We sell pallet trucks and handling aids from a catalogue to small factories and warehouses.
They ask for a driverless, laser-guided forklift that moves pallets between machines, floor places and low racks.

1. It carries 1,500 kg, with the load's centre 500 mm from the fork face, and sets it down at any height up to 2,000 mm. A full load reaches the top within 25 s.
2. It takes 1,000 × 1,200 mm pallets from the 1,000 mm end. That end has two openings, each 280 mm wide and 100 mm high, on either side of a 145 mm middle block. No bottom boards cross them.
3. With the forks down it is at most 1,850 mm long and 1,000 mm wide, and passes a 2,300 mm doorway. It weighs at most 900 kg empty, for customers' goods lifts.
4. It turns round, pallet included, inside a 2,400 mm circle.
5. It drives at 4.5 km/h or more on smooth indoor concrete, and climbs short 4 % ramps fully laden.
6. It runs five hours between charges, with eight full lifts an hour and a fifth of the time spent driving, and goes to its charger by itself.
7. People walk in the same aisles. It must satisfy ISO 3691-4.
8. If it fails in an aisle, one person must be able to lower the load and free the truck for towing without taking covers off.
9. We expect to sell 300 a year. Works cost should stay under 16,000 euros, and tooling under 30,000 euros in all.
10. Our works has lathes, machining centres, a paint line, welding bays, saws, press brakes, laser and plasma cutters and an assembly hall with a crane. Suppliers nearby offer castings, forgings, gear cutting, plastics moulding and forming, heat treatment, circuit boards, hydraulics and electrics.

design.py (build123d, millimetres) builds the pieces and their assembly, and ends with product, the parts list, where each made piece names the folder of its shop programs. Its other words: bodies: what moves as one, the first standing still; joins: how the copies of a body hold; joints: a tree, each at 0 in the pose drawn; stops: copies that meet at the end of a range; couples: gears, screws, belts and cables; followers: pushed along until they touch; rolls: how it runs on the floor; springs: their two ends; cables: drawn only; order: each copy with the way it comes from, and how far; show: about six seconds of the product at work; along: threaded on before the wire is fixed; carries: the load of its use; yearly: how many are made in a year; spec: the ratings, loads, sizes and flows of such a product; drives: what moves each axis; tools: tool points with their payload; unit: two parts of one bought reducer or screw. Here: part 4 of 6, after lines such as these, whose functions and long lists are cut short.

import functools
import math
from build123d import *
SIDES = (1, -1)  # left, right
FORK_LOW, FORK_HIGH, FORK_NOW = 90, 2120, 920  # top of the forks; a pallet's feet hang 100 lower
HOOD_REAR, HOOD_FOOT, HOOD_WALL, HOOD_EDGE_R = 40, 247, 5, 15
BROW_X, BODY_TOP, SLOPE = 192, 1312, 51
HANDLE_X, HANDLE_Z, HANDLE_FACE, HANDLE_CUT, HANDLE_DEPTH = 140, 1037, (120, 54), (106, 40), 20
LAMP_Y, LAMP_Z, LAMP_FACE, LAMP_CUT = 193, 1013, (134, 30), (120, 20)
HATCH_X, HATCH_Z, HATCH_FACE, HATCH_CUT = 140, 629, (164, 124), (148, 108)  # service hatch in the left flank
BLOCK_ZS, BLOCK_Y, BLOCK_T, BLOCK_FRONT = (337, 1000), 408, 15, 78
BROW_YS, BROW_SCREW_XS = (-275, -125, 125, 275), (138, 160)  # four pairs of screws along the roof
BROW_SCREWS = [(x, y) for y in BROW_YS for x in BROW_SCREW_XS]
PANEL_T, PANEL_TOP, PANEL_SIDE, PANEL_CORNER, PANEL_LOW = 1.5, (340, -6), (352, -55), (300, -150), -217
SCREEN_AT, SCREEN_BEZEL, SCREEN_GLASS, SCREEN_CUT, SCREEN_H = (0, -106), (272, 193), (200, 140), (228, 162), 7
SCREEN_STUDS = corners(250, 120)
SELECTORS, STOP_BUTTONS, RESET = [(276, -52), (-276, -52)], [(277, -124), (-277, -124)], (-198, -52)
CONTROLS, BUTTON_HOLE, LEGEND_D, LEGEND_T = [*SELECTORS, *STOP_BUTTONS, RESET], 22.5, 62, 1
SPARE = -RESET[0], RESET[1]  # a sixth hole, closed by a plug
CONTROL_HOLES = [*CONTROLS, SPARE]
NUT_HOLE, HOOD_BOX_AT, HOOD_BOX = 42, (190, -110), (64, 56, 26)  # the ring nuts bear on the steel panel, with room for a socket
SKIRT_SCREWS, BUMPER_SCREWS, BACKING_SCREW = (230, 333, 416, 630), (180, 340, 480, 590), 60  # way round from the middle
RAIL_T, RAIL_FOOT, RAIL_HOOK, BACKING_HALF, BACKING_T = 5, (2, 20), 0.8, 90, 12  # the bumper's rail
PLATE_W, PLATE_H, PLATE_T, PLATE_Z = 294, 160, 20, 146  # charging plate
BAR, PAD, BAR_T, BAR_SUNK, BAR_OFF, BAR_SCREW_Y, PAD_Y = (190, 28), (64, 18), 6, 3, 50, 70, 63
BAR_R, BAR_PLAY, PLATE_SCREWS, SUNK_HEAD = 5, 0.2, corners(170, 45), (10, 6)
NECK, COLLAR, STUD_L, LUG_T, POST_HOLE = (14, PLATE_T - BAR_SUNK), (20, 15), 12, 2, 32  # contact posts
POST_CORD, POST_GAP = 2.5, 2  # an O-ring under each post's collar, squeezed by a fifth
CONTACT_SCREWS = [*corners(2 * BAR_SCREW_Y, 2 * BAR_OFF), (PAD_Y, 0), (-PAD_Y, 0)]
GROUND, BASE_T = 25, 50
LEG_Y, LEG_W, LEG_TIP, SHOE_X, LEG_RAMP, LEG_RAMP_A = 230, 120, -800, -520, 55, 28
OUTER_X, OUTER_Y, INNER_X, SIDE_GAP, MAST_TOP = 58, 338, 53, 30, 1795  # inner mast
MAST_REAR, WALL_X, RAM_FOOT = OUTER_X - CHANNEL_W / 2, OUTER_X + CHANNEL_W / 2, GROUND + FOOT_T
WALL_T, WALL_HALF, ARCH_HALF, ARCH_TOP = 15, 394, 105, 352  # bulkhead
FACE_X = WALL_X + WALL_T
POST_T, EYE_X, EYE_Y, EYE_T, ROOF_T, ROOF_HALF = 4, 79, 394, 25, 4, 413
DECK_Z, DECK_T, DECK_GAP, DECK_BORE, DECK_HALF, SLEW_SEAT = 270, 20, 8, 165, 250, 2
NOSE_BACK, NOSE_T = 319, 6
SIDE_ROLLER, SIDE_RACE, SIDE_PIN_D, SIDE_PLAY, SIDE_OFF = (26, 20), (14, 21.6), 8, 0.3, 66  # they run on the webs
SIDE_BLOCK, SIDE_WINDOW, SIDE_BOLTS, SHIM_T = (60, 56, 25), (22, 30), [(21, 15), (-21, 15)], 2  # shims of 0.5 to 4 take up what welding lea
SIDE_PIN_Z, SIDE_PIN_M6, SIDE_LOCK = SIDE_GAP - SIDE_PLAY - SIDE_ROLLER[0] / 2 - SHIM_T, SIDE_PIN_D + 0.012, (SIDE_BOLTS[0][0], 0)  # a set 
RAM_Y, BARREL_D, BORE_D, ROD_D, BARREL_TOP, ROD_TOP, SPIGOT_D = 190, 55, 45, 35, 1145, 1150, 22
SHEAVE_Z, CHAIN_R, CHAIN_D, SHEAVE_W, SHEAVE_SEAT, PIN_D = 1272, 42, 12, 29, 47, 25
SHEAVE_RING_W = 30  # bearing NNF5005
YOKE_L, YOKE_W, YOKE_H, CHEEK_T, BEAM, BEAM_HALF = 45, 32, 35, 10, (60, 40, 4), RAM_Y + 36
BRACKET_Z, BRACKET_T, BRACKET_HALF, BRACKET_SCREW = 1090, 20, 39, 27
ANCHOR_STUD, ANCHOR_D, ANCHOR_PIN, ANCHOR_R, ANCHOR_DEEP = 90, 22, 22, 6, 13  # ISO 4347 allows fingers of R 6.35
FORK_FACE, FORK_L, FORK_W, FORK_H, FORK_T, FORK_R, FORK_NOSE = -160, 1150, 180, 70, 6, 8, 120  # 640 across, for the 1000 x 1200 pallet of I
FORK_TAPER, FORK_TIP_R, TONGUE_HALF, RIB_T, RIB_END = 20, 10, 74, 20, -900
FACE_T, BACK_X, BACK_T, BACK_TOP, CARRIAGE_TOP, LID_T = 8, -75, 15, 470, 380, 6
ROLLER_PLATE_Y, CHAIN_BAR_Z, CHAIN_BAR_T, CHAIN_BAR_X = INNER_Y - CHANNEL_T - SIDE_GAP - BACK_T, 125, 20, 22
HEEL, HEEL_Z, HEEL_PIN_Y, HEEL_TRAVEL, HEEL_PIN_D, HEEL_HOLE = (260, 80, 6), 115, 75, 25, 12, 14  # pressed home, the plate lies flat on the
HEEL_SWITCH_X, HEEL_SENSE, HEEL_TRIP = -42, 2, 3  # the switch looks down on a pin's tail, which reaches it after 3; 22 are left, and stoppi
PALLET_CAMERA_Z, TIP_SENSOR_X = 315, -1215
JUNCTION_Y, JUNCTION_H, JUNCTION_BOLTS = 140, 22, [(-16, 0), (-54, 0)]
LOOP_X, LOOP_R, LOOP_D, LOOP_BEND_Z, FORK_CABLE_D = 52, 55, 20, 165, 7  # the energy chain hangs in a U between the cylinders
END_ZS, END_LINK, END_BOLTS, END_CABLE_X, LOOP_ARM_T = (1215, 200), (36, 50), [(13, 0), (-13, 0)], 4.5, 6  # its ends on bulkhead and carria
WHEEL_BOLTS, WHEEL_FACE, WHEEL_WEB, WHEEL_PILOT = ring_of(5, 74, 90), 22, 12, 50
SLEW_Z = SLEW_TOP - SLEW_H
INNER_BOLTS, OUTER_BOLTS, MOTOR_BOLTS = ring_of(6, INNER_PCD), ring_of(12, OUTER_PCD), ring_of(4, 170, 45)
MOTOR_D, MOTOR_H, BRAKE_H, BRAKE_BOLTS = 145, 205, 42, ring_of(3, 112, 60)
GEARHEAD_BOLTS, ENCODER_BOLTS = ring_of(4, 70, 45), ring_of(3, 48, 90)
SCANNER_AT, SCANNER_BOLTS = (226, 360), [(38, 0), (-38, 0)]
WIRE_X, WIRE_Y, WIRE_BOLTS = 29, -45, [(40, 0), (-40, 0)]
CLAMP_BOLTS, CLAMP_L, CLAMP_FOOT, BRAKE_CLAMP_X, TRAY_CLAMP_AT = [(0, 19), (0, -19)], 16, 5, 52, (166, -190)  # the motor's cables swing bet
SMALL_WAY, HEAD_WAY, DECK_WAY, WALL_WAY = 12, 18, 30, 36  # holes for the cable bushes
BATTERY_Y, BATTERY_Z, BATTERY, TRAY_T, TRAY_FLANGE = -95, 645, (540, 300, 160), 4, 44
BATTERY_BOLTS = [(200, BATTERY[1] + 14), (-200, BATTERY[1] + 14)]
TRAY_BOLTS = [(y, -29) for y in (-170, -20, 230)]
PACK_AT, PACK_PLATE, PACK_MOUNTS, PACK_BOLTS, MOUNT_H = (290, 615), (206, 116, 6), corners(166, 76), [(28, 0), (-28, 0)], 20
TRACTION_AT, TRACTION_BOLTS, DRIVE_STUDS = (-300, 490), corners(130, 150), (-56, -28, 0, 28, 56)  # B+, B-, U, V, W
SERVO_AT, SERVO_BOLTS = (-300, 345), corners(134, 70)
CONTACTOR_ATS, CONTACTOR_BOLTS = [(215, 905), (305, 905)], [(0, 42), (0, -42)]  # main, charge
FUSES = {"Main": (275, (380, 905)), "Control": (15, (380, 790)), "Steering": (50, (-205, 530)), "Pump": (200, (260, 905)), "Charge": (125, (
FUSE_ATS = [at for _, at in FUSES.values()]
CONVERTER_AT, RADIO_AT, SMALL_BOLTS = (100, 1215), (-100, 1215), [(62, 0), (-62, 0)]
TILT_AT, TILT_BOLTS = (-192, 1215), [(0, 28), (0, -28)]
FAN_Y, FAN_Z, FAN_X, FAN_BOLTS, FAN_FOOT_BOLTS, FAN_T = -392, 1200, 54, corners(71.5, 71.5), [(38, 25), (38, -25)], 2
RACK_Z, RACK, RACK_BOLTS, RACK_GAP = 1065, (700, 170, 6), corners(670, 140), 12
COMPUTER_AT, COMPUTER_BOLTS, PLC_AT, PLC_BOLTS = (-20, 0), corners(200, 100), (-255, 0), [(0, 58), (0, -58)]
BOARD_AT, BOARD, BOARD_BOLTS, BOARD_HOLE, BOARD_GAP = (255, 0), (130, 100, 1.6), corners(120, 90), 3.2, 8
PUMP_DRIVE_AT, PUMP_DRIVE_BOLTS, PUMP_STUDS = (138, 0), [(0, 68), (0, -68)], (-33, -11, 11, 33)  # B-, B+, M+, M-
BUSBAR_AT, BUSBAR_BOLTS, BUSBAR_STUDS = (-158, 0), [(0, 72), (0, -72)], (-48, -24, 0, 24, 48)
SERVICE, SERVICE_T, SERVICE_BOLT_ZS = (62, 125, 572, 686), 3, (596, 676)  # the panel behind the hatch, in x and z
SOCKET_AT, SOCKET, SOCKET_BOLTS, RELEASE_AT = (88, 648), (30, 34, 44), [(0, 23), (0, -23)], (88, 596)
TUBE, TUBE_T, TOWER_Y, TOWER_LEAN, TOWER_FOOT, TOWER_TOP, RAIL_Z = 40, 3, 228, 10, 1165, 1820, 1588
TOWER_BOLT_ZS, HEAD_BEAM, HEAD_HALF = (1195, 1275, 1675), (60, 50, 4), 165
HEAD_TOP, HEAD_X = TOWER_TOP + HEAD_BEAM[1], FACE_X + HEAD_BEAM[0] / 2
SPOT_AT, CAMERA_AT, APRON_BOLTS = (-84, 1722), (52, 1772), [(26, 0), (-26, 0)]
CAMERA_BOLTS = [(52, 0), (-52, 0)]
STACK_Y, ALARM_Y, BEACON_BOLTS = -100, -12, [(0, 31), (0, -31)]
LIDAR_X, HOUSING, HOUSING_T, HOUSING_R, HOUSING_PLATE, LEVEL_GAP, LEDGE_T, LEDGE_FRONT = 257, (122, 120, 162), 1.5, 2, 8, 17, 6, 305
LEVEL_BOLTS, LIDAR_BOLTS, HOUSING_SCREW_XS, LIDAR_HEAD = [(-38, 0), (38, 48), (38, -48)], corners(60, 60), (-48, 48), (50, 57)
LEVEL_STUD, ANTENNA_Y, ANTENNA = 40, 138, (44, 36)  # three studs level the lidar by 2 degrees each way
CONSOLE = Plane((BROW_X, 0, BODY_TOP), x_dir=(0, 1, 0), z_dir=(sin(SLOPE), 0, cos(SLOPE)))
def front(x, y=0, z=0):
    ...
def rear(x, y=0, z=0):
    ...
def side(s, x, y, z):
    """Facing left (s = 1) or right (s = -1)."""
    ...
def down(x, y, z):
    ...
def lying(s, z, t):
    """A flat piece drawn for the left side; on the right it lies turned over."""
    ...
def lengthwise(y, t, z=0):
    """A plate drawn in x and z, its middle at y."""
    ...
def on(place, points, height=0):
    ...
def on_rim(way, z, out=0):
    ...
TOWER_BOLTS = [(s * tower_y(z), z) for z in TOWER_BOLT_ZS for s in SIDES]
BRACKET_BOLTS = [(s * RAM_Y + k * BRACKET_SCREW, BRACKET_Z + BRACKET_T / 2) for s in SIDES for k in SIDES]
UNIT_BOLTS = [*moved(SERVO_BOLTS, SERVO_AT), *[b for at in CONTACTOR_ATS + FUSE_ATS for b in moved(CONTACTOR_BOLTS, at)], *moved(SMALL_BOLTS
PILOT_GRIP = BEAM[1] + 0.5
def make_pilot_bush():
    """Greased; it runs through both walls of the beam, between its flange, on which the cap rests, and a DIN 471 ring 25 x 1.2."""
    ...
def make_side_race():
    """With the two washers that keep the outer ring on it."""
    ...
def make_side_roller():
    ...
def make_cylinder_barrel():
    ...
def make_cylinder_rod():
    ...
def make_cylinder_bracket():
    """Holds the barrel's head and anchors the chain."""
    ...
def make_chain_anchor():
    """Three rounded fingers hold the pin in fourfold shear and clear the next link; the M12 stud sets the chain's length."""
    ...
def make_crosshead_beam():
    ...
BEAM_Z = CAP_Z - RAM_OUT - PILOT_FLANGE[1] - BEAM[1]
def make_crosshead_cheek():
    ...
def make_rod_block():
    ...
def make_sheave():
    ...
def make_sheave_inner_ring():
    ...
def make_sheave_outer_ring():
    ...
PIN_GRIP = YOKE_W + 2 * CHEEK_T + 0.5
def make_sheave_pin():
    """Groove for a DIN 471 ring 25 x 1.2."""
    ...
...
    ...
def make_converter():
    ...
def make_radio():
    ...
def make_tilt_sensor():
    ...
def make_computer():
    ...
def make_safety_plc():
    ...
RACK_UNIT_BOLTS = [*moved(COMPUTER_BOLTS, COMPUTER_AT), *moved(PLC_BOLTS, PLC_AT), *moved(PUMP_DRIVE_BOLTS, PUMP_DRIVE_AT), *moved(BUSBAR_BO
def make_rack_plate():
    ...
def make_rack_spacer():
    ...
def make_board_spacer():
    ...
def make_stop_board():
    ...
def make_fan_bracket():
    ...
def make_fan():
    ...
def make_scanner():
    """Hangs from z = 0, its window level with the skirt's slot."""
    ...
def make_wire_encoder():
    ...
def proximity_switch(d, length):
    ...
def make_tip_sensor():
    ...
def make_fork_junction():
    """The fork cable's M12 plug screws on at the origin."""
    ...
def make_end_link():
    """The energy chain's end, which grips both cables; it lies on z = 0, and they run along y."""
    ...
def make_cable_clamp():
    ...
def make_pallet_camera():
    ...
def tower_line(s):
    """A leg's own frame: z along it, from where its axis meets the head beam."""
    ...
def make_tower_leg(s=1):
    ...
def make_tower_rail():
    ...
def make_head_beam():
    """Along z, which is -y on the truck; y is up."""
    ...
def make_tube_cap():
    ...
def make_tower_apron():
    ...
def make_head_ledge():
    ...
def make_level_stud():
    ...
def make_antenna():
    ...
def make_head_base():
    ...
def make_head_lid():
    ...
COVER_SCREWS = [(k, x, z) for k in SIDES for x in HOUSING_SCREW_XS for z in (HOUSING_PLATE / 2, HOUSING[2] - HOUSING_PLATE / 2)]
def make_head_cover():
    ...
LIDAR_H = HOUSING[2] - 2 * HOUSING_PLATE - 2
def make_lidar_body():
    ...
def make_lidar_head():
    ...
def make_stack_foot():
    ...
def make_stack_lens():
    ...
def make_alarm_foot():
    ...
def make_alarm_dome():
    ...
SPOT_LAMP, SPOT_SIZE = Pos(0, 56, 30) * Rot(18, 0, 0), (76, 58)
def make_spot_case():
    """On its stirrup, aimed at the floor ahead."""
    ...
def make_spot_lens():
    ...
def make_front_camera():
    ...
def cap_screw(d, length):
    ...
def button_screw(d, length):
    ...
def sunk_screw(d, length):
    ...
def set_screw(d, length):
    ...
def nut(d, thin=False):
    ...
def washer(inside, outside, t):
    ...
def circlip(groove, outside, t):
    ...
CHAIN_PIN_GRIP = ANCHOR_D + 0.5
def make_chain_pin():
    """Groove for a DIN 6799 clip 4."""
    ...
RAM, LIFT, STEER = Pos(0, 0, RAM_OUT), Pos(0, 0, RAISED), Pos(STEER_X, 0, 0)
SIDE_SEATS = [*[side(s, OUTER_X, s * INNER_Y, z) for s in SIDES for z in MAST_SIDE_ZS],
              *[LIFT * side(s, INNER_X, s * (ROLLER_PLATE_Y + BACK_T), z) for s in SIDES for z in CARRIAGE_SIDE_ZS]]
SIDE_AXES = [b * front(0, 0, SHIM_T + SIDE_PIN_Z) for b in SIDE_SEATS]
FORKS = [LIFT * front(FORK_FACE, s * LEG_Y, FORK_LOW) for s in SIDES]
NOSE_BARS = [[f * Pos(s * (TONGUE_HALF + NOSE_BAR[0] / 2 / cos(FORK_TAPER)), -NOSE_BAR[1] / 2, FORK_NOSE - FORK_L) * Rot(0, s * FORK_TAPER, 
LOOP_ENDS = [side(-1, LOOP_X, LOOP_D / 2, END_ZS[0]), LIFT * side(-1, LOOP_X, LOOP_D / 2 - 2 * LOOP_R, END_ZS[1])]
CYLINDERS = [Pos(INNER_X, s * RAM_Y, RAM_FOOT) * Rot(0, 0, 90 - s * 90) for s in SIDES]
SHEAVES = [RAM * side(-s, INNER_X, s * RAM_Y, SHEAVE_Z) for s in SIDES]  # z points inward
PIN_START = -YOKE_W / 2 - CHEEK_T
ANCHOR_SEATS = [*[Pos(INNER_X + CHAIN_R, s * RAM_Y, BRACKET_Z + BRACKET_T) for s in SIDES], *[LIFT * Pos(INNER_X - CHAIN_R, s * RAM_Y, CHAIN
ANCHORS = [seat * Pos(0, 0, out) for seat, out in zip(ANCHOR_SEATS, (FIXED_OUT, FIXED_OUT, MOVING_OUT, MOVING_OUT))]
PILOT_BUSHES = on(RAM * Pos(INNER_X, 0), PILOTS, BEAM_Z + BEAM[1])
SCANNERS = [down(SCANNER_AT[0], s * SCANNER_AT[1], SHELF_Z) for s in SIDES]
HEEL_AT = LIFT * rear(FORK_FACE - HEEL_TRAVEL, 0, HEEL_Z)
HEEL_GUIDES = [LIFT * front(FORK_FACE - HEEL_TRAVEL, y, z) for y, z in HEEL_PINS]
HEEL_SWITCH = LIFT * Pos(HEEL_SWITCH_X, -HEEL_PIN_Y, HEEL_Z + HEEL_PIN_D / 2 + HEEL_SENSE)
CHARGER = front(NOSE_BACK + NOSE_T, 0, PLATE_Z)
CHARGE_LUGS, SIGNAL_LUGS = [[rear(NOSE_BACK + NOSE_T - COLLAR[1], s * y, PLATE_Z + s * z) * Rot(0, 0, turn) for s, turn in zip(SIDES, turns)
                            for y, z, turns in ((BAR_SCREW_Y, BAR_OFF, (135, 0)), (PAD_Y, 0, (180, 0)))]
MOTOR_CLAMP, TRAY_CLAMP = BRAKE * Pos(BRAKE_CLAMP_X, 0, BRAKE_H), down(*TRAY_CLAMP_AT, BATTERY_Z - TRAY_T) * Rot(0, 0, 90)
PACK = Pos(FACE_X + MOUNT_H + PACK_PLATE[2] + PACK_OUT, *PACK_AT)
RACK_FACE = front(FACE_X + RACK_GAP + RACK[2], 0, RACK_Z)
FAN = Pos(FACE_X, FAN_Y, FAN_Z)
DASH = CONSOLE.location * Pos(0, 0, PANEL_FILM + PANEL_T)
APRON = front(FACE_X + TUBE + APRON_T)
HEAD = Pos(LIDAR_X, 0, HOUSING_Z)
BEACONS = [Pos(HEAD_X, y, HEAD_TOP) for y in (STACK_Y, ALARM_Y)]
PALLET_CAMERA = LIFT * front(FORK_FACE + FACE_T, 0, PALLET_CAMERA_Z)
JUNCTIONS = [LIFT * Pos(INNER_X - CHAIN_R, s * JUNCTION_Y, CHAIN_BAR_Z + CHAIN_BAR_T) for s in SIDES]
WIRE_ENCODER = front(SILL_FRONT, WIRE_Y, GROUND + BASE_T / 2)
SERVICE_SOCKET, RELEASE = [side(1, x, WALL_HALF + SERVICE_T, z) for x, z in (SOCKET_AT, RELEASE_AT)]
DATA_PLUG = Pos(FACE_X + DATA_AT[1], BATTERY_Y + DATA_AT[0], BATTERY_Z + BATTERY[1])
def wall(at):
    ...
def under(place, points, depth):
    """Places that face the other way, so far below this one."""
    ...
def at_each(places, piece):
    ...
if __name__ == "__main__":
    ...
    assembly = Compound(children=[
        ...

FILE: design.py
        *at_each([b * Pos(*SIDE_LOCK, SHIM_T + SIDE_PIN_Z + SIDE_PIN_M6 / 2 + 6) for b in SIDE_SEATS], set_screw(4, 6)),  # Side set screw
        *at_each(SIDE_AXES, make_side_race()),  # Side roller race
        *at_each([a * Pos(0, 0, -SIDE_ROLLER[1] / 2) for a in SIDE_AXES], make_side_roller()),  # Side roller
        *at_each([p for b in SIDE_SEATS for p in on(b, SIDE_BOLTS, SHIM_T + SIDE_BLOCK[2])], sunk_screw(6, 40)),  # Side screw
        *at_each(CYLINDERS, make_cylinder_barrel()),  # Cylinder barrel
        *at_each([RAM * c for c in CYLINDERS], make_cylinder_rod()),  # Cylinder rod
        *at_each([down(INNER_X, s * RAM_Y, GROUND) for s in SIDES], button_screw(8, 25)),  # Cylinder screw
        *at_each([Pos(INNER_X, s * RAM_Y, BRACKET_Z) for s in SIDES], make_cylinder_bracket()),  # Cylinder bracket
        *at_each(on(wall((0, 0)), BRACKET_BOLTS), cap_screw(10, 35)),  # Bracket screw
        *at_each(ANCHORS, make_chain_anchor()),  # Chain anchor
        *at_each([a * side(1, 0, -ANCHOR_D / 2, ANCHOR_PIN) for a in ANCHORS], make_chain_pin()),  # Chain pin
        *at_each([a * side(1, 0, CHAIN_PIN_GRIP - ANCHOR_D / 2, ANCHOR_PIN) for a in ANCHORS], circlip(4, 9, 0.7)),  # Chain clip
        *at_each([seat * b for seat in ANCHOR_SEATS for b in (Pos(), down(0, 0, -BRACKET_T))], nut(12)),  # Anchor nut
        RAM * side(1, INNER_X, 0, BEAM_Z + BEAM[1] / 2) * make_crosshead_beam(),  # Crosshead beam-1
        *at_each(PILOT_BUSHES, make_pilot_bush()),  # Pilot bush
        *at_each([b * down(0, 0, -PILOT_GRIP) for b in PILOT_BUSHES], circlip(23.9, 30, 1.2)),  # Pilot circlip
        *at_each([v * Pos(0, 0, z) for v in SHEAVES for z in (PIN_START, YOKE_W / 2)], make_crosshead_cheek()),  # Crosshead cheek
        *at_each([RAM * Pos(INNER_X, s * RAM_Y, ROD_TOP) for s in SIDES], make_rod_block()),  # Rod block
        *at_each([RAM * rear(INNER_X - SPIGOT_D / 2 + 0.05 - 10, s * RAM_Y, ROD_TOP + YOKE_H / 2) for s in SIDES], set_screw(8, 10)),  # Rod set screw
        *at_each([v * Pos(0, 0, -SHEAVE_W / 2) for v in SHEAVES], make_sheave()),  # Sheave
        *at_each([v * Pos(0, 0, -SHEAVE_W / 2) for v in SHEAVES], make_sheave_outer_ring()),  # Sheave bearing outer ring
        *at_each([v * Pos(0, 0, -SHEAVE_RING_W / 2) for v in SHEAVES], make_sheave_inner_ring()),  # Sheave bearing inner ring
        *at_each([v * Pos(0, 0, PIN_START) for v in SHEAVES], make_sheave_pin()),  # Sheave pin
        *at_each([v * Pos(0, 0, PIN_START + PIN_GRIP) for v in SHEAVES], circlip(23.9, 30, 1.2)),  # Sheave circlip
        # carriage
        *at_each(FORKS, make_fork()),  # Fork
        *at_each(NOSE_BARS[0], make_nose_bar(1)),  # Left nose bar
        *at_each(NOSE_BARS[1], make_nose_bar(-1)),  # Right nose bar
        *at_each([LIFT * lengthwise(s * LEG_Y + k * (RIB_Y + RIB_T / 2), RIB_T) for s in SIDES for k in SIDES], make_fork_rib()),  # Fork rib
        *at_each([LIFT * Pos(0, s * LEG_Y, FORK_LOW - FORK_T) for s in SIDES], make_heel_tie()),  # Heel tie
        *at_each([LIFT * Pos(0, s * LEG_Y) * lying(k, FORK_LOW - 2 * FORK_T, FORK_T) for s in SIDES for k in SIDES], make_heel_doubler()),  # Heel doubler
        LIFT * front(FORK_FACE) * make_carriage_face(),  # Carriage face-1
        LIFT * front(BACK_X) * make_carriage_back(),  # Carriage back-1
        LIFT * Pos(0, 0, CARRIAGE_TOP) * make_carriage_lid(),  # Carriage lid-1
        *at_each([LIFT * lengthwise(s * (ROLLER_PLATE_Y + BACK_T / 2), BACK_T) for s in SIDES], make_roller_plate()),  # Roller plate
        LIFT * Pos(0, 0, CHAIN_BAR_Z) * make_chain_bar(),  # Chain bar-1
        LIFT * lengthwise((LOOP_D + LOOP_ARM_T) / 2 - 2 * LOOP_R, LOOP_ARM_T) * make_loop_arm(),  # Loop arm-1
        *at_each([b for x in (FORK_FACE, BACK_X + BACK_T - FACE_T) for b in on(LIFT * front(x), HEEL_PINS)], make_heel_bush()),  # Heel bush
        HEEL_AT * make_heel_plate(),  # Heel plate-1
        *at_each(HEEL_GUIDES, make_heel_pin()),  # Heel pin
        *at_each([g * Pos(0, 0, SPRING_SEAT) for g in HEEL_GUIDES], make_heel_spring()),  # Heel spring
        *at_each([g * Pos(0, 0, HEEL_GRIP + HEEL_CLIP[2]) for g in HEEL_GUIDES], washer(*HEEL_WASHER)),  # Heel washer
        *at_each(on(HEEL_AT, [(y, 0) for y, _ in HEEL_PINS], HEEL[2]), sunk_screw(6, 16)),  # Heel screw
        *at_each([g * Pos(0, 0, HEEL_GRIP) * Rot(0, 0, 90) for g in HEEL_GUIDES], circlip(*HEEL_CLIP)),  # Heel circlip
        HEEL_SWITCH * proximity_switch(12, 42),  # Heel switch-1
        LIFT * Pos(HEEL_SWITCH_X, -HEEL_PIN_Y, CHAIN_BAR_Z + CHAIN_BAR_T) * nut(12, thin=True),  # Switch nut-2
        *at_each(JUNCTIONS, make_fork_junction()),  # Fork junction
        *at_each([b for j in JUNCTIONS for b in on(j, JUNCTION_BOLTS, JUNCTION_H)], cap_screw(4, 30)),  # Junction screw
        *at_each(LOOP_ENDS, make_end_link()),  # End link
        *at_each([b for end in LOOP_ENDS for b in on(end, END_BOLTS, LOOP_D)], cap_screw(4, 25)),  # End link screw
        PALLET_CAMERA * make_pallet_camera(),  # Pallet camera-1
        *at_each(on(PALLET_CAMERA, CAMERA_BOLTS, 3), cap_screw(4, 10)),  # Pallet camera screw
        *at_each([LIFT * down(TIP_SENSOR_X, s * LEG_Y, FORK_LOW - FORK_T) for s in SIDES], make_tip_sensor()),  # Tip sensor
        *at_each([LIFT * Pos(TIP_SENSOR_X, s * LEG_Y + y, FORK_LOW) for s in SIDES for y, _ in TIP_BOLTS], sunk_screw(4, 12)),  # Tip sensor screw
        WIRE_ENCODER * make_wire_encoder(),  # Height encoder-1
        *at_each(on(WIRE_ENCODER, WIRE_BOLTS, 4), cap_screw(5, 12)),  # Height encoder screw
        # power pack and battery
        *at_each(on(wall(PACK_AT), PACK_MOUNTS), make_rubber_mount()),  # Rubber mount
        wall(PACK_AT) * Pos(0, 0, MOUNT_H) * make_pack_plate(),  # Pack plate-1
        *at_each(on(wall(PACK_AT), PACK_MOUNTS, MOUNT_H + PACK_PLATE[2]), cap_screw(8, 16)),  # Pack plate screw
        PACK * make_valve_block(),  # Valve block-1
        PACK * Pos(0, 0, PACK_BLOCK) * make_pump_motor(),  # Pump motor-1
        PACK * Pos(0, 0, -PACK_BLOCK) * make_oil_tank(),  # Oil tank-1
        PACK * Pos(0, 0, -PACK_BLOCK - 17) * make_tank_clamp(),  # Tank clamp-1
        *at_each(on(PACK, PACK_TIES, PACK_BLOCK + 8), cap_screw(6, 20)),  # Pump screw
        *at_each(under(wall(PACK_AT), PACK_BOLTS, -MOUNT_H), cap_screw(10, 20)),  # Pack screw
        side(-1, FACE_X, BATTERY_Y, BATTERY_Z) * make_battery_tray(),  # Battery tray-1
        *at_each(on(wall((BATTERY_Y, BATTERY_Z)), TRAY_BOLTS, TRAY_T), cap_screw(8, 16)),  # Tray screw
        TRAY_CLAMP * make_cable_clamp(),  # Cable clamp-1
        *at_each(on(TRAY_CLAMP, CLAMP_BOLTS, CLAMP_FOOT), cap_screw(4, 8)),  # Clamp screw
        wall((BATTERY_Y, BATTERY_Z)) * make_battery(),  # Battery-1
        *at_each(on(wall((BATTERY_Y, BATTERY_Z)), BATTERY_BOLTS, 4), cap_screw(8, 16)),  # Battery screw
        Pos(FACE_X + PLUG_AT[1], BATTERY_Y + PLUG_AT[0], BATTERY_Z + BATTERY[1]) * make_battery_plug(),  # Battery plug-1
        DATA_PLUG * make_data_plug(),  # Battery data plug-1
        lengthwise(WALL_HALF + SERVICE_T / 2, SERVICE_T) * make_service_panel(),  # Service panel-1
        *at_each([side(1, WALL_X + WALL_T / 2, WALL_HALF + SERVICE_T, z) for z in SERVICE_BOLT_ZS], cap_screw(5, 12)),  # Service panel screw
        SERVICE_SOCKET * make_service_socket(),  # Service socket-1
        *at_each(on(SERVICE_SOCKET, SOCKET_BOLTS, 3), cap_screw(4, 8)),  # Service socket screw
        RELEASE * make_release_socket(),  # Brake release socket-1
        # control
        wall(TRACTION_AT) * make_traction_drive(),  # Traction drive-1
        *at_each(on(wall(TRACTION_AT), TRACTION_BOLTS, 6), cap_screw(6, 16)),  # Traction drive screw
        wall(SERVO_AT) * make_servo_drive(),  # Steering drive-1
        *at_each([wall(at) for at in CONTACTOR_ATS], make_contactor()),  # Contactor
        wall(FUSE_ATS[0]) * make_fuse_holder(),  # Main fuse-1
        wall(FUSE_ATS[1]) * make_fuse_holder(),  # Control fuse-1
        wall(FUSE_ATS[2]) * make_fuse_holder(),  # Steering fuse-1
        wall(FUSE_ATS[3]) * make_fuse_holder(),  # Pump fuse-1
        wall(FUSE_ATS[4]) * make_fuse_holder(),  # Charge fuse-1
        wall(CONVERTER_AT) * make_converter(),  # Converter-1
        wall(RADIO_AT) * make_radio(),  # Radio-1
        wall(TILT_AT) * make_tilt_sensor(),  # Tilt sensor-1
        *at_each(on(wall((0, 0)), UNIT_BOLTS, 3), cap_screw(5, 12)),  # Unit screw
        *at_each(on(wall((0, RACK_Z)), RACK_BOLTS), make_rack_spacer()),  # Rack spacer
        RACK_FACE * Pos(0, 0, -RACK[2]) * make_rack_plate(),  # Rack plate-1
        *at_each(on(RACK_FACE, RACK_BOLTS), cap_screw(6, 25)),  # Rack screw
        RACK_FACE * Pos(*COMPUTER_AT) * make_computer(),  # Computer-1
        RACK_FACE * Pos(*PLC_AT) * make_safety_plc(),  # Safety PLC-1
        RACK_FACE * Pos(*PUMP_DRIVE_AT) * make_pump_drive(),  # Pump drive-1
        RACK_FACE * Pos(*BUSBAR_AT) * make_busbar(),  # Busbar-1
        *at_each(on(RACK_FACE, RACK_UNIT_BOLTS, 3), cap_screw(5, 10)),  # Computer screw
        *at_each(on(RACK_FACE * Pos(*BOARD_AT), BOARD_BOLTS), make_board_spacer()),  # Board spacer
        RACK_FACE * Pos(*BOARD_AT, BOARD_GAP) * make_stop_board(),  # Stop board-1
        *at_each(on(RACK_FACE * Pos(*BOARD_AT), BOARD_BOLTS, BOARD_GAP + BOARD[2]), cap_screw(3, 6)),  # Board screw
        FAN * make_fan_bracket(),  # Fan bracket-1
        *at_each(on(wall((FAN_Y, FAN_Z)), FAN_FOOT_BOLTS, FAN_T), cap_screw(5, 10)),  # Fan bracket screw
        FAN * side(1, FAN_X, FAN_T, 0) * make_fan(),  # Fan-1
        *at_each(on(FAN * side(-1, FAN_X, 0, 0), FAN_BOLTS), button_screw(4, 10)),  # Fan screw
        *at_each(SCANNERS, make_scanner()),  # Safety scanner
        *at_each([b for c in SCANNERS for b in on(c, SCANNER_BOLTS, 3)], cap_screw(5, 12)),  # Scanner screw
        # charging plate, skirt and bumper
        CHARGER * make_charge_plate(),  # Charge plate-1
        *at_each(on(CHARGER, CONTACTS, PLATE_T - BAR_SUNK), make_charge_bar()),  # Charge bar
        *at_each(on(CHARGER, PADS, PLATE_T - BAR_SUNK), make_signal_pad()),  # Signal pad
        *at_each(on(CHARGER, CONTACT_SCREWS, PLATE_T - BAR_SUNK + BAR_T), sunk_screw(6, 20)),  # Contact screw
        *at_each(under(CHARGER, CONTACT_SCREWS, 0), make_contact_post()),  # Contact post
        *at_each(under(CHARGER, CONTACT_SCREWS, POST_GAP / 2), make_post_ring()),  # Post ring
        *at_each(CHARGE_LUGS, make_charge_lug()),  # Charge lug
        *at_each(SIGNAL_LUGS, make_signal_lug()),  # Signal lug
        *at_each([b * Pos(0, 0, LUG_T) for b in CHARGE_LUGS + SIGNAL_LUGS], nut(8)),  # Contact nut
        *at_each(on(CHARGER, PLATE_SCREWS, PLATE_T - SUNK_HEAD[1]), cap_screw(5, 20)),  # Charge plate screw
        Pos() * make_skirt(1),  # Left skirt-1
        Pos() * make_skirt(-1),  # Right skirt-1
        *at_each([on_rim(s * w, SKIRT_SCREW_Z) for s in SIDES for w in SKIRT_SCREWS], button_screw(6, 12)),  # Skirt screw
        Pos() * make_bumper(),  # Bumper-1
        Pos() * make_bumper_rail(),  # Bumper rail-1
        *at_each([on_rim(w, BUMPER_Z, RAIL_T) for w in RAIL_SCREWS], sunk_screw(4, 16)),  # Bumper screw
        # hood and console
        Pos() * make_hood(),  # Hood-1
        Pos(0, 0, HOOD_FOOT) * make_rub_strip(),  # Rub strip-1
        *at_each([lying(s, z - BLOCK_T / 2, BLOCK_T) for s in SIDES for z in BLOCK_ZS], make_hood_block()),  # Hood block
        *at_each([rear(MAST_REAR, s * BLOCK_Y, z) for s in SIDES for z in BLOCK_ZS], button_screw(6, 16)),  # Hood screw
        *at_each([lengthwise(y, BLOCK_T) for y in BROW_YS], make_brow_block()),  # Brow block
        *at_each(on(Pos(), BROW_SCREWS, BODY_TOP), button_screw(5, 16)),  # Brow screw
        *at_each([flank(s, HANDLE_X, HANDLE_Z) for s in SIDES], make_handle()),  # Handle
        flank(1, HATCH_X, HATCH_Z) * make_hatch_frame(),  # Service hatch-1
        flank(1, HATCH_X, HATCH_Z) * make_hatch_lid(),  # Service hatch lid-1
        *at_each([lying(s, LAMP_Z, 0) for s in SIDES], make_light_strip()),  # Light strip
        CONSOLE.location * make_panel_tape(),  # Panel tape-1
        DASH * Pos(0, 0, -PANEL_T) * make_console_panel(),  # Console panel-1
        DASH * Pos(*SCREEN_AT) * make_screen_case(),  # Touch screen-1
        DASH * Pos(*SCREEN_AT, SCREEN_H - 4) * make_screen_glass(),  # Screen glass-1
        *at_each(under(CONSOLE.location * Pos(*SCREEN_AT), SCREEN_STUDS, HOOD_WALL), nut(4)),  # Screen nut
        *at_each(on(DASH, CONTROLS), make_legend_plate()),  # Legend plate
        *at_each(on(DASH, SELECTORS, LEGEND_T), make_selector()),  # Selector
        *at_each(on(DASH, STOP_BUTTONS, LEGEND_T), make_stop_button()),  # Stop button
        DASH * Pos(*RESET, LEGEND_T) * make_reset_button(),  # Reset button-1
        DASH * Pos(*SPARE) * make_blanking_plug(),  # Blanking plug-1
        *at_each([*under(DASH, CONTROL_HOLES, PANEL_T), RELEASE * down(0, 0, -SERVICE_T)], make_ring_nut()),  # Ring nut
        CONSOLE.location * Pos(*HOOD_BOX_AT, -HOOD_WALL) * make_hood_box(),  # Hood box-1
        # tower and head
        tower_line(1) * make_tower_leg(1),  # Left tower leg-1
        tower_line(-1) * make_tower_leg(-1),  # Right tower leg-1
        side(-1, FACE_X + TUBE / 2, 0, RAIL_Z) * make_tower_rail(),  # Tower rail-1
        side(-1, HEAD_X, 0, TOWER_TOP + HEAD_BEAM[1] / 2) * make_head_beam(),  # Head beam-1
        front(FACE_X + TUBE) * make_tower_apron(),  # Tower apron-1
        Pos(LIDAR_X, 0, TOWER_TOP - LEDGE_T) * make_head_ledge(),  # Head ledge-1
        *at_each(on(wall((0, 0)), TOWER_BOLTS, TUBE_T), cap_screw(8, 16)),  # Tower screw
        *at_each([side(s, HEAD_X, s * HEAD_HALF, TOWER_TOP + HEAD_BEAM[1] / 2) for s in SIDES], make_tube_cap()),  # Tube cap
        *at_each(on(HEAD, LEVEL_BOLTS, HOUSING_PLATE - 1), make_level_stud()),  # Level stud
        HEAD * make_head_base(),  # Head base-1
        *at_each([*under(HEAD, LEVEL_BOLTS, 0), *on(HEAD, LEVEL_BOLTS, -LEVEL_GAP), *under(HEAD, LEVEL_BOLTS, LEVEL_GAP + LEDGE_T)], nut(6)),  # Level nut
        HEAD * Pos(0, 0, HOUSING_PLATE) * make_lidar_body(),  # Navigation lidar-1
        HEAD * Pos(0, 0, HOUSING_PLATE + LIDAR_H) * make_lidar_head(),  # Lidar head-1
        *at_each(under(HEAD, LIDAR_BOLTS, 0), cap_screw(5, 16)),  # Lidar screw
        HEAD * make_head_cover(),  # Head cover-1
        HEAD * Pos(0, 0, HOUSING[2] - HOUSING_PLATE) * make_head_lid(),  # Head lid-1
        *at_each([HEAD * side(k, x, k * (HOUSING[1] / 2 + HOUSING_T), z) for k, x, z in COVER_SCREWS], button_screw(4, 8)),  # Cover screw
        BEACONS[0] * make_stack_foot(),  # Signal lamp-1
        BEACONS[0] * Pos(0, 0, 42) * make_stack_lens(),  # Signal lamp lens-1
        BEACONS[1] * make_alarm_foot(),  # Voice alarm-1
        BEACONS[1] * Pos(0, 0, 40) * make_alarm_dome(),  # Voice alarm dome-1
        *at_each([b for c in BEACONS for b in on(c, BEACON_BOLTS, 4)], cap_screw(4, 8)),  # Beacon screw
        Pos(HEAD_X, ANTENNA_Y, HEAD_TOP) * make_antenna(),  # Antenna-1
        APRON * Pos(*SPOT_AT) * make_spot_case(),  # Blue spot-1
        APRON * Pos(*SPOT_AT) * SPOT_LAMP * Pos(0, 0, 18) * make_spot_lens(),  # Blue spot lens-1
        *at_each(on(APRON * Pos(*SPOT_AT), APRON_BOLTS, 3), cap_screw(5, 8)),  # Spot screw
        APRON * Pos(*CAMERA_AT) * make_front_camera(),  # Front camera-1
        *at_each(on(APRON * Pos(*CAMERA_AT), CAMERA_BOLTS, 3), cap_screw(4, 8)),  # Camera screw
    ])


# ---------------------------------------------------------------- the product

def many(name, count, first=1):
    return [f"{name}-{k}" for k in range(first, first + count)]


def one(*names):
    return [f"{name}-1" for name in names]


def two(*names):
    return [f"{name}-{k}" for name in names for k in (1, 2)]


def made(material, finish, *names):
    return {name: {"folder": name.lower().replace(" ", "_"), "material": material, "finish": finish} for name in names}


def bought(name, finish, material, grams, threads=()):
    return {"bought": name, "finish": finish, "material": material, "grams": grams, "threads": list(threads)}

def standard(table):
    return {name: {"bought": size} for size, names in table.items() for name in names}


def thread(d, start, end, male=False, pitch=None):
    return {"male": male, "d": d, "pitch": pitch or {3: 0.5, 4: 0.7, 5: 0.8, 6: 1, 8: 1.25, 10: 1.5, 12: 1.75, 16: 2}[d], "from": list(start), "to": list(end)}


def threads(d, points, z0, z1, male=False):
    return [thread(d, (x, y, z0), (x, y, z1), male) for x, y in points]


def xyz(place):
    return [round(v, 3) for v in place.position]


def way_of(place):
    return [round(v, 4) for v in Plane(place).z_dir]


def hinge(name, parent, place, **more):
    return {"name": name, "type": "hinge", "on": parent, "moves": name, "at": xyz(place), "axis": way_of(place), **more}


def slide(name, parent, at, axis, low, high):
    return {"name": name, "type": "slide", "on": parent, "moves": name, "at": at, "axis": axis, "range": [low, high]}


def joined(kind, pairs):
    return [[a, b, kind] for a, b in pairs]


def put(names, way=None, travel=60):
    step = {"put": [names] if isinstance(names, str) else names}
    return step | {"from": list(way), "travel": travel} if way else step


def each(names, ways, travel=60):
    return [put(name, way, travel) for name, way in zip(names, ways)]


def group(name, *steps):
    return {"group": name, "steps": list(steps)}


UP, DOWN, AHEAD, ASTERN, LEFT, RIGHT = (0, 0, 1), (0, 0, -1), (1, 0, 0), (-1, 0, 0), (0, 1, 0), (0, -1, 0)
OUTWARD, INWARD, DASH_OUT = (LEFT, RIGHT), (RIGHT, LEFT), way_of(DASH)
DASH_IN = [-v for v in DASH_OUT]
STEEL, BLACK, ZINC, GREY = "structural steel S355", "#1c1d21 paint", "zinc steel", "#5b6068 paint"
GEARBOX = "helical-bevel gearbox 24:1 for a 210 mm drive wheel, oil-filled, with bearings and lip seals"
TRACTION = "AC traction motor 24 V 1.5 kW 3300 rpm"
STEERING = "servo motor 24 V 400 W with encoder and planetary reducer 40:1"
CYLINDER = "single-acting hydraulic cylinder 45/35 x 1015 with rod seal, wiper and hose-burst valve"
LOAD_ROLLER, TYRE = "polyurethane load roller 80 x 70 on a steel core, 550 kg", "press-on polyurethane tyre 210 x 70 x 160 on a steel band"
CASTER = "stabilising swivel castor 100 x 40, polyurethane, 350 kg, on disc springs: 600 N at ride height, 1,000 N/mm over 2 mm to its stop"
SIDE_BEARING, M12_SWITCH = "support roller bearing 8 x 26 x 20, sealed", "inductive proximity switch M12 24 V, flush, 4 mm range"
SLEWING, TRACK, ROPE_BEARING = "crossed roller slewing bearing RU148", "mast roller bearing 35 x 70 x 23, graded", "sheave roller bearing NNF5005"
SCREEN, LIDAR, ABSOLUTE = "touch screen 10 inch 24 V 8 W", "navigation laser scanner 360 deg 24 V 10 W", "multi-turn absolute encoder 58 mm CANopen Safety 24 V"
STACK, ALARM, SPOT = "LED signal lamp 24 V 2 W", "voice alarm speaker 24 V 5 W", "blue LED spot lamp 24 V 6 W"
HATCH = "access hatch 164 x 124, hinged lid with quarter-turn latch"
BUTTON_THREAD = [thread(22, (0, 0, 0), (0, 0, -18), True, 1.5)]

PIECES = {
    **made(STEEL, BLACK, "Bulkhead", "Left upright", "Right upright", "Foot plate", "Sill", "Leg", "Leg shoe", "Mast gusset", "Top crossbar", "Deck", "Deck bearer", "Corner shelf", "Nose plate", "Eye plate",
           "Left inner upright", "Right inner upright", "Lower tie", "Mast lug", "Mast cap", "Cylinder bracket", "Crosshead beam", "Crosshead cheek", "Rod block",
           "Fork", "Left nose bar", "Right nose bar", "Fork rib", "Heel tie", "Heel doubler", "Carriage face", "Carriage back", "Carriage lid", "Roller plate", "Chain bar"),
    **made("mild steel S235", BLACK, "Side post", "Roof plate", "Outrigger", "Outrigger stay", "Gear guard", "Guard lid", "Left skirt", "Right skirt", "Bumper backing", "Bumper beam", "Loop bracket", "Loop arm",
           "Left tower leg", "Right tower leg", "Tower rail", "Head beam", "Tower apron", "Head ledge"),
    **made(STEEL, "steel", "Roller stub"),
    **made(STEEL, "blackened steel", "Rocker"),
    **made("mild steel S235", ZINC, "Steering mount", "Encoder mount", "Pack plate", "Battery tray", "Heel plate", "Side block"),
    **made("steel DC01", ZINC, "Fan bracket", "Side shim", "Caster shim", "Service panel"),
    **made("steel DC01", "#2c2e35 paint", "Console panel", "Head cover"),
    **made("steel C45", "blackened steel", "Roller axle", "Bogie pin", "Pilot pin", "Sheave pin", "Wheel hub", "Steering neck", "Heel pin"),
    **made("alloy steel 42CrMo4", "blackened steel", "Sheave", "Chain anchor", "Ring gear", "Steering pinion"),
    **made("free-cutting steel 11SMnPb30", ZINC, "Mount post", "Rack spacer"),
    **made("phosphor bronze", "bronze", "Pilot bush"),
    **made("aluminium 6061-T6", "aluminium", "Hood block", "Brow block", "Rack plate"),
    **made("aluminium 6061-T6", "#2c2e35 paint", "Head base", "Head lid"),
    **made("acetal (POM)", "white plastic", "Encoder pinion"),
    **made("ABS", "#f2611d plastic", "Hood"),
    **made("ABS", "#f4f4ee plastic", "Rub strip"),
    **made("phenolic laminate", "#12b06a plastic", "Charge plate"),
    **made("copper", "copper", "Charge bar", "Signal pad", "Contact post"),
    **made("spring steel", "steel", "Heel spring"),
    **made("FR4", "green plastic", "Stop board"),
    "Cable gland": {"bought": "GLAND M12"},
    **{f"{name} bush": bought(f"nylon snap bush for a {hole} mm hole in a {t} mm wall", "black plastic", "PA6", grams) | {"flexible": True} for name, hole, t, grams in (
        ("Roof", SMALL_WAY, ROOF_T, 1), ("Nose", SMALL_WAY, NOSE_T, 1), ("Head", HEAD_WAY, HEAD_BEAM[2], 1), ("Deck", DECK_WAY, DECK_T, 4), ("Wall", WALL_WAY, WALL_T, 4))},
    "Cable clamp": bought("multiple cable clamp, 3 x 8 and 2 x 5 mm, hanging", "black plastic", "PP", 20),
    "Motor clamp": bought("multiple cable clamp, 3 x 8 and 2 x 5 mm, on a stand", "black plastic", "PP", 30),
    "End link": bought("end link with strain relief for an energy chain 20 x 20, R 55", "black plastic", "PA6", 25),
    "Heel bush": bought("dry-running plain bearing bush 12 x 14 x 8", "#8a8f96 plastic", "acetal (POM)", 1),
    "Charge lug": bought("tinned copper cable lug 25 mm2 M8", "steel", "copper", 12),
    "Signal lug": bought("tinned copper cable lug 1.5 mm2 M8", "steel", "copper", 3),
    "Fork junction": bought("sensor junction box with M12 plug", "#e8c020 plastic", "PBT", 70),
    "Hood box": bought("wiring box with five keyed plugs", "#5b6068 plastic", "ABS", 80),
    "Eye bolt": bought("eye bolt DIN 580 M16", ZINC, "steel", 280, [thread(16, (0, 0, 0), (0, 0, -27), True)]),
    "Load roller": bought(LOAD_ROLLER, "#a9a795 plastic", "TPU", 200),
    "Roller core": bought(LOAD_ROLLER, "steel", "steel", 650),
    "Roller bearing outer ring": {"bought": "BEARING 6204"},
    "Roller bearing inner ring": {"bought": "BEARING 6204"},
    "Roller washer": bought("shim ring DIN 988 20 x 28 x 1.5", "steel", "steel", 4),
    "Rocker bush": bought("wrapped plain bearing bush ISO 3547 20 x 23 x 10, PTFE-lined", "steel", "steel", 7),
    "Stop pin": bought("spring pin ISO 8752 8 x 20", "blackened steel", "spring steel", 5),
    "Caster housing": bought(CASTER, ZINC, "steel", 1900),
    "Caster fork": bought(CASTER, ZINC, "steel", 900),
    "Caster wheel": bought(CASTER, "#c8452a plastic", "TPU", 800),
    "Slewing outer ring": bought(SLEWING, "steel", "steel", 2900),
    "Slewing inner ring": bought(SLEWING, "steel", "steel", 2000),
    "Gear case": bought(GEARBOX, "#26282c paint", "cast iron", 8500, threads(8, INNER_BOLTS, SLEW_Z, SLEW_Z - 14)),
    "Gear input": bought(GEARBOX, "steel", "steel", 220),
    "Gear layshaft": bought(GEARBOX, "steel", "steel", 800),
    "Gear output": bought(GEARBOX, "steel", "steel", 2100, threads(10, WHEEL_BOLTS, WHEEL_FACE, 38)),
    "Tyre band": bought(TYRE, "steel", "steel", 1400),
    "Drive tyre": bought(TYRE, "#d9951e plastic", "TPU", 980),
    "Traction stator": bought(TRACTION, "aluminium", "aluminium", 13000, threads(6, BRAKE_BOLTS, MOTOR_H, MOTOR_H - 14)),
    "Traction rotor": bought(TRACTION, "steel", "steel", 6000),
    "Brake": bought("spring-applied electromagnetic brake 24 V 25 W 10 N m", "#26282c paint", "steel", 2800, threads(4, BRAKE_TAPS, BRAKE_H, BRAKE_H - 10)),
    "Motor encoder": bought("hollow-shaft safety encoder, sin/cos, 1024 periods, 5 V", "black plastic", "aluminium", 200),
    "Steering motor": bought(STEERING, "#26282c paint", "steel", 3900, threads(6, GEARHEAD_BOLTS, 0, 12)),
    "Steering shaft": bought(STEERING, "steel", "steel", 220),
    "Steering encoder": bought(ABSOLUTE, "#2456a6 paint", "aluminium", 300, threads(4, ENCODER_BOLTS, 0, 8)),
    "Encoder shaft": bought(ABSOLUTE, "steel", "stainless steel", 30),
    "Angle switch": bought("inductive proximity switch M8 24 V", "chrome", "brass", 20, [thread(8, (0, 0, 0), (0, 0, 34), True, 1)]),
    "Mast switch": bought(M12_SWITCH, "chrome", "brass", 35, [thread(12, (0, 0, 0), (0, 0, 34), True, 1)]),
    "Heel switch": bought(M12_SWITCH, "chrome", "brass", 35, [thread(12, (0, 0, 0), (0, 0, 34), True, 1)]),
    "Track roller race": bought(TRACK, "steel", "steel", 120),
    "Track roller": bought(TRACK, "steel", "steel", 350),
    "Side roller race": bought(SIDE_BEARING, "steel", "steel", 20),
    "Side roller": bought(SIDE_BEARING, "steel", "steel", 55),
    "Side pin": bought("hardened dowel pin ISO 8734 8 x 60", "steel", "steel", 24),
    "Stub circlip": bought("circlip DIN 471 35 x 1.5", "blackened steel", "spring steel", 4) | {"flexible": True},
    "Sheave circlip": bought("circlip DIN 471 25 x 1.2", "blackened steel", "spring steel", 2) | {"flexible": True},
    "Pilot circlip": bought("circlip DIN 471 25 x 1.2", "blackened steel", "spring steel", 2) | {"flexible": True},
    "Heel circlip": {"bought": "DIN6799 9"},
    "Cylinder barrel": bought(CYLINDER, BLACK, "steel", 7600, threads(8, [(0, 0)], 0, 12)),
    "Cylinder rod": bought(CYLINDER, "chrome", "steel", 8450),
    "Chain pin": bought("hardened anchor pin for leaf chain BL444", "steel", "steel", 4),
    "Chain clip": {"bought": "DIN6799 4", "flexible": True},
    "Sheave bearing outer ring": bought(ROPE_BEARING, "steel", "steel", 150),
    "Sheave bearing inner ring": bought(ROPE_BEARING, "steel", "steel", 90),
    "Pallet camera": bought("3D camera 24 V 6 W", "#2c2e35 paint", "aluminium", 220),
    "Front camera": bought("3D camera 24 V 6 W, rear flange", "#2c2e35 paint", "aluminium", 200),
    "Tip sensor": bought("photoelectric sensor 24 V with test input", "#2456a6 plastic", "ABS", 40, threads(4, [(0, y) for y, _ in TIP_BOLTS], 0, 10)),
    "Height encoder": bought("draw-wire encoder 3 m CANopen Safety 24 V", "#2456a6 paint", "aluminium", 450),
    "Rubber mount": bought("rubber bobbin mount 40 x 20 M8", "black rubber", "steel", 75, [thread(8, (0, 0, 0), (0, 0, -9), True), thread(8, (0, 0, MOUNT_H), (0, 0, MOUNT_H - 11))]),
    "Valve block": bought("gear pump 3.5 cm3 in its valve block: relief 140 bar, check valve, proportional lowering valve 24 V and hand lowering valve", "aluminium", "aluminium", 4200,
                          [*[thread(10, (-PACK_OUT, y, 0), (18 - PACK_OUT, y, 0)) for y, _ in PACK_BOLTS], *threads(6, PACK_TIES, PACK_BLOCK, PACK_BLOCK - 16)]),
    "Pump motor": bought("DC pump motor 24 V 2.5 kW 3000 rpm", "#26282c paint", "steel", 8500),
    "Oil tank": bought("oil tank 5 l, filled, with filter and breather", "#e8e4d4 plastic", "HDPE", 4800),
    "Tank clamp": bought("worm-drive hose clip 90-110 x 12", "steel", "stainless steel", 40),
    "Battery": bought("LiFePO4 battery 24 V 150 Ah with BMS, protection and thermistor; CANopen, charge-enable and warning contacts", "#2f5d8a paint", "steel", 45000,
                      [thread(12, (DATA_AT[0], BATTERY[1], DATA_AT[1]), (DATA_AT[0], BATTERY[1] - 10, DATA_AT[1]), pitch=1)]),
    "Battery data plug": bought("M12 plug, 8 poles, keyed, with two leads", "black plastic", "PA6", 25, [thread(12, (0, 0, 0), (0, 0, -8), True, 1)]),
    "Service socket": bought("charging socket 24 V 120 A, two poles, keyed, finger-safe", "#c0281e plastic", "PC", 110),
    "Brake release socket": bought("panel socket 22 mm 24 V, six poles, keyed, finger-safe, with bridging plug", "#2456a6 plastic", "PA6", 60, BUTTON_THREAD),
    "Service hatch": bought(HATCH, "#f2611d plastic", "ABS", 35),
    "Service hatch lid": bought(HATCH, "#f2611d plastic", "ABS", 50),
    "Battery plug": bought("battery plug 350 A, keyed", "#c0281e plastic", "PC", 350),
    "Traction drive": bought("AC motor controller 24 V 200 A CANopen, two-channel safe torque off, precharge from its key input", "#26282c plastic", "aluminium", 1700),
    "Steering drive": bought("servo drive 24 V 50 A CANopen, two-channel safe torque off, precharge from its key input", GREY, "aluminium", 550),
    "Pump drive": bought("DC motor controller 24 V 250 A CANopen, two-channel safe torque off, precharge from its key input, current-controlled output for a proportional valve", "#26282c plastic", "aluminium", 900),
    "Busbar": bought("busbar 400 A with five M8 studs on an insulating base", "black plastic", "PA6", 350),
    "Contactor": bought("DC contactor 24 V coil, 400 A, with mirror contact", "black plastic", "PA6", 650),
    **{f"{name} fuse": bought(f"fuse {amps} A in its holder", "#c0281e plastic", "PA6", 110) for name, (amps, _) in FUSES.items()},
    "Converter": bought("DC/DC converter 24 V to 24 V 240 W with remote on/off", "aluminium", "aluminium", 450),
    "Radio": bought("Wi-Fi client 24 V 5 W with antenna socket", GREY, "aluminium", 300),
    "Tilt sensor": bought("two-axis tilt sensor CANopen Safety 24 V 1 W", "#2456a6 paint", "aluminium", 150),
    "Antenna": bought("Wi-Fi dome antenna 2.4 and 5 GHz, stud M12 x 1, with coaxial lead", "black plastic", "ASA", 70, [thread(12, (0, 0, 0), (0, 0, -10), True, 1)]),
    "Computer": bought("fanless industrial computer 24 V 30 W", "#3a3f47 paint", "aluminium", 1600),
    "Safety PLC": bought("safety PLC with I/O, speed monitor and CANopen Safety, 24 V 8 W", "#e8c020 plastic", "PC", 450),
    "Board spacer": bought("hexagon spacer M3 x 8, male and female", "brass", "brass", 2, [thread(3, (0, 0, 0), (0, 0, -5), True), thread(3, (0, 0, BOARD_GAP), (0, 0, BOARD_GAP - 6))]),
    "Fan": bought("fan 80 x 25, 24 V 2 W", "black plastic", "PBT", 80, threads(4, FAN_BOLTS, 0, 25)),
    "Safety scanner": bought("safety laser scanner 270 deg 24 V 4 W", "#26282c plastic", "PC", 350),
    "Bumper": bought("pressure-sensitive safety edge 22 x 32, clip-on profile", "black rubber", "rubber EPDM", 650),
    "Bumper rail": bought("aluminium rail for the safety edge, formed to the outline and drilled", "aluminium", "aluminium", 360),
    "Handle": bought("recessed pull handle 120 x 54", "black plastic", "ABS", 45),
    "Light strip": bought("LED light strip 24 V 2 W with polycarbonate lens", "#f0f2ff plastic", "PC", 50),
    "Panel tape": bought("double-sided acrylic foam tape 0.8, cut from the roll", "black rubber", "foam", 46),
    "Touch screen": bought(SCREEN, "#e6e9ef plastic", "ABS", 950, threads(4, SCREEN_STUDS, 0, -14, True)),
    "Screen glass": bought(SCREEN, "#44597a plastic", "glass", 140),
    "Legend plate": bought("legend plate 62 mm for a 22 mm button", "#f0d820 plastic", "ABS", 3),
    "Selector": bought("selector switch 22 mm 24 V", "black plastic", "PA6", 45, BUTTON_THREAD),
    "Stop button": bought("emergency stop switch 22 mm, two NC contacts, twist to release", "#d02a2a plastic", "PA6", 55, BUTTON_THREAD),
    "Reset button": bought("push-button switch 22 mm 24 V", "#f0d820 plastic", "PA6", 35, BUTTON_THREAD),
    "Blanking plug": bought("blanking plug for a 22 mm control", "black plastic", "PA6", 5, [thread(22, (0, 0, 0), (0, 0, -14), True, 1.5)]),
    "Ring nut": bought("ring nut M22 x 1.5", "black plastic", "PA6", 3, [thread(22, (0, 0, 0), (0, 0, 5), False, 1.5)]),
    "Tube cap": bought("ribbed tube plug 60 x 50", "black plastic", "HDPE", 20),
    "Navigation lidar": bought(LIDAR, "#2c2e35 paint", "aluminium", 900, threads(5, LIDAR_BOLTS, 0, 10)),
    "Lidar head": bought(LIDAR, "#ff2040 plastic", "PC", 100),
    "Signal lamp": bought(STACK, "#c9ccd2 plastic", "PC", 70, [thread(42, (0, 0, 42), (0, 0, 34), False, 1.5)]),
    "Signal lamp lens": bought(STACK, "#eaf2ff plastic", "PC", 40, [thread(42, (0, 0, 0), (0, 0, -6), True, 1.5)]),
    "Voice alarm": bought(ALARM, "black plastic", "ABS", 90),
    "Voice alarm dome": bought(ALARM, "#12b5d6 plastic", "ABS", 120),
    "Blue spot": bought(SPOT, BLACK, "aluminium", 330),
    "Blue spot lens": bought(SPOT, "#5a86ff plastic", "PC", 25),
    "Skirt screw": {"bought": "ISO7380 M6x12", "finish": ZINC},
    "Brow screw": {"bought": "ISO7380 M5x16", "finish": ZINC},
    "Mast stop screw": {"bought": "ISO4762 M12x30", "finish": ZINC},
    # set screws and the screws of drive unit, casters and mast go in with threadlocker, which isn't listed as a join
    **standard({
        "ISO4762 M3x6": ["Board screw"], "ISO4762 M4x8": ["Beacon screw", "Camera screw", "Clamp screw", "Service socket screw"], "ISO4762 M4x10": ["Motor encoder screw", "Pallet camera screw"], "ISO4762 M4x12": ["Motor clamp screw"],
        "ISO4762 M4x16": ["Encoder screw"], "ISO4762 M4x25": ["End link screw"], "ISO4762 M4x30": ["Junction screw"],
        "ISO4762 M5x8": ["Spot screw"], "ISO4762 M5x10": ["Computer screw", "Fan bracket screw"], "ISO4762 M5x12": ["Height encoder screw", "Unit screw", "Scanner screw", "Service panel screw"],
        "ISO4762 M5x16": ["Lidar screw"], "ISO4762 M5x20": ["Charge plate screw"],
        "ISO4762 M6x12": ["Striker screw"], "ISO4762 M6x16": ["Traction drive screw"], "ISO4762 M6x20": ["Steering motor screw", "Pump screw"], "ISO4762 M6x25": ["Rack screw"],
        "ISO4762 M6x50": ["Brake screw"],
        "ISO4762 M8x16": ["Tray screw", "Battery screw", "Tower screw", "Pack plate screw"], "ISO4762 M8x25": ["Caster screw"],
        "ISO4762 M8x30": ["Slewing screw", "Motor screw"], "ISO4762 M8x80": ["Mount screw"], "ISO4762 M8x90": ["Neck screw"],
        "ISO4762 M10x20": ["Pack screw"], "ISO4762 M10x25": ["Wheel screw"], "ISO4762 M10x35": ["Bracket screw"], "ISO4762 M10x40": ["Deck screw"], "ISO4762 M12x16": ["Steering stop screw"],
        "ISO7380 M4x8": ["Cover screw"], "ISO7380 M4x10": ["Fan screw"], "ISO7380 M5x10": ["Guard screw"], "ISO7380 M6x16": ["Hood screw"], "ISO7380 M8x25": ["Cylinder screw"],
        "ISO10642 M4x12": ["Tip sensor screw"], "ISO10642 M4x16": ["Bumper screw"], "ISO10642 M6x16": ["Heel screw"], "ISO10642 M6x20": ["Contact screw"], "ISO10642 M6x40": ["Side screw"], "ISO10642 M8x30": ["Cap screw"],
        "ISO10642 M10x30": ["Pilot screw"], "ROD M6x40": ["Level stud"], "ISO4032 M6": ["Level nut"], "ISO7089 M12": ["Heel washer"], "ORING 14x2.5": ["Post ring"],
        "ISO4026 M4x6": ["Side set screw"], "ISO4026 M4x10": ["Encoder set screw"], "ISO4026 M6x8": ["Pinion set screw"], "ISO4026 M6x16": ["Axle set screw"], "ISO4026 M8x10": ["Rod set screw"],
        "ISO4032 M4": ["Screen nut"], "ISO4032 M8": ["Contact nut"], "ISO4032 M12": ["Anchor nut"], "ISO4035 M8x1": ["Angle switch nut"], "ISO4035 M12x1": ["Switch nut"],
    }),
}

UPRIGHTS, INNER_UPRIGHTS, TOWER_LEGS = [one(f"Left {name}", f"Right {name}") for name in ("upright", "inner upright", "tower leg")]
ROLLER_SET = ("Roller stub", "Track roller race", "Stub circlip", "Side shim", "Side block", "Side pin", "Side set screw", "Side roller race")
BODIES = {
    "chassis": ["Bulkhead-1"],
    "steering": [*one("Slewing inner ring", "Gear case", "Steering neck", "Ring gear", "Traction stator", "Brake", "Motor encoder", "Motor clamp", "Steering stop screw"),
                 *many("Neck screw", 6), *many("Motor screw", 4), *many("Brake screw", 3), *two("Striker screw", "Motor encoder screw", "Motor clamp screw")],
    "traction": [*one("Gear output", "Wheel hub", "Tyre band", "Drive tyre"), *many("Wheel screw", 5)],
    "layshaft": one("Gear layshaft"),
    "traction rotor": one("Traction rotor", "Gear input"),
    "steering pinion": one("Steering shaft", "Steering pinion", "Pinion set screw"),
    "encoder pinion": one("Encoder shaft", "Encoder pinion", "Encoder set screw"),
    "ram": [*one("Crosshead beam"), *many("Crosshead cheek", 4), *two("Cylinder rod", "Rod block", "Rod set screw", "Sheave bearing inner ring", "Sheave pin", "Sheave circlip", "Pilot bush", "Pilot circlip")],
    "inner mast": [*INNER_UPRIGHTS, *two("Mast lug", "Pilot pin", "Pilot screw"), *one("Lower tie", "Mast cap"), *[c for name in ("Cap screw", *ROLLER_SET) for c in many(name, 4)], *many("Side screw", 8)],
    "lift": [*one("Carriage face", "Carriage back", "Carriage lid", "Chain bar", "Loop arm", "Heel switch", "Pallet camera"), *two("Fork", "Left nose bar", "Right nose bar", "Heel tie", "Roller plate", "Tip sensor", "Pallet camera screw", "Fork junction"),
             *[c for name in ("Fork rib", "Heel doubler", "Junction screw", "Tip sensor screw", "Heel bush") for c in many(name, 4)], *[c for name in ("Anchor nut", *ROLLER_SET) for c in many(name, 4, 5)], *many("Side screw", 8, 9),
             *[c for name in ("Chain anchor", "Chain pin", "Chain clip", "End link screw") for c in many(name, 2, 3)], *two("Heel spring"), "Switch nut-2", "End link-2", *many("Wall bush", 2, 5)],
    "heel plate": [*one("Heel plate"), *two("Heel pin", "Heel screw", "Heel circlip", "Heel washer")],
    "service hatch": one("Service hatch lid"),
    **{f"bogie {k}": [c for name, n in (("Rocker", 2), ("Rocker bush", 2), ("Roller axle", 2), ("Roller washer", 4), ("Roller bearing inner ring", 4)) for c in many(name, n, n * (k - 1) + 1)] for k in (1, 2)},
    **{f"sheave {k}": [f"Sheave-{k}", f"Sheave bearing outer ring-{k}"] for k in (1, 2)},
    **{f"track roller {k}": [f"Track roller-{k}"] for k in range(1, 9)},
    **{f"side roller {k}": [f"Side roller-{k}"] for k in range(1, 9)},
    **{f"load roller {k}": [f"Load roller-{k}", f"Roller core-{k}", *many("Roller bearing outer ring", 2, 2 * k - 1)] for k in range(1, 5)},
    **{f"caster {k}": [f"Caster fork-{k}"] for k in (1, 2)},
    **{f"caster wheel {k}": [f"Caster wheel-{k}"] for k in (1, 2)},
}

JOINS = [
    # MIG fillets and square butts of 5; uprights and gussets are bevelled and welded through to the legs, and the toes there and at the forks' heels are ground
    # at rated load: 25 MPa in the seam between leg and shoe, 155 in the sweep of the leg's root, 105 of compression in the gusset's toe, 75 on the fork's top 7 from the heel's seam
    *joined("weld", [("Bulkhead-1", c) for c in (*UPRIGHTS, *one("Loop bracket", "Roof plate"), *two("Leg", "Corner shelf", "Deck bearer", "Foot plate", "Eye plate", "Bumper beam"))]),
    *joined("weld", [("Top crossbar-1", u) for u in UPRIGHTS] + [("Sill-1", c) for c in two("Leg")] + [(f"Leg-{k}", f"{name}-{k}") for k in (1, 2) for name in ("Leg shoe", "Foot plate", "Mast gusset")]),
    *joined("weld", [(u, f"{name}-{k}") for k, u in enumerate(UPRIGHTS, 1) for name in ("Leg", "Mast gusset", "Side post", "Eye plate")] + list(zip(two("Deck bearer"), two("Corner shelf")))),
    *joined("weld", [("Nose plate-1", c) for c in (*two("Corner shelf", "Bumper beam"), "Bumper backing-1")] + list(zip(two("Bumper beam"), two("Side post"))) + [("Outrigger-1", UPRIGHTS[0]), ("Outrigger stay-1", "Outrigger-1"), ("Outrigger stay-1", "Roof plate-1")]),
    *joined("weld", [("Lower tie-1", c) for c in INNER_UPRIGHTS] + list(zip(many("Roller stub", 8), [c for c in INNER_UPRIGHTS + two("Roller plate") for _ in SIDES]))),
    *joined("weld", [*zip(two("Mast lug"), INNER_UPRIGHTS), ("Guard lid-1", "Gear guard-1")]),
    *joined("weld", [(f"Heel tie-{k}", c) for k in (1, 2) for c in (f"Fork-{k}", *many("Fork rib", 2, 2 * k - 1), "Carriage back-1")]),
    *joined("weld", [(f"Heel doubler-{k}", c) for k in range(1, 5) for c in (f"Fork-{(k + 1) // 2}", f"Fork rib-{k}", f"Heel tie-{(k + 1) // 2}")]),
    *joined("weld", [(f"{hand} nose bar-{k}", f"Fork-{k}") for hand in ("Left", "Right") for k in (1, 2)] + [("Loop arm-1", "Chain bar-1")]),
    *joined("weld", [(f"Crosshead cheek-{k}", c) for k in range(1, 5) for c in ("Crosshead beam-1", f"Rod block-{(k + 1) // 2}")]),
    *joined("weld", [(f"Fork rib-{k}", c) for k in range(1, 5) for c in (f"Fork-{(k + 1) // 2}", "Carriage face-1", "Carriage back-1")]),
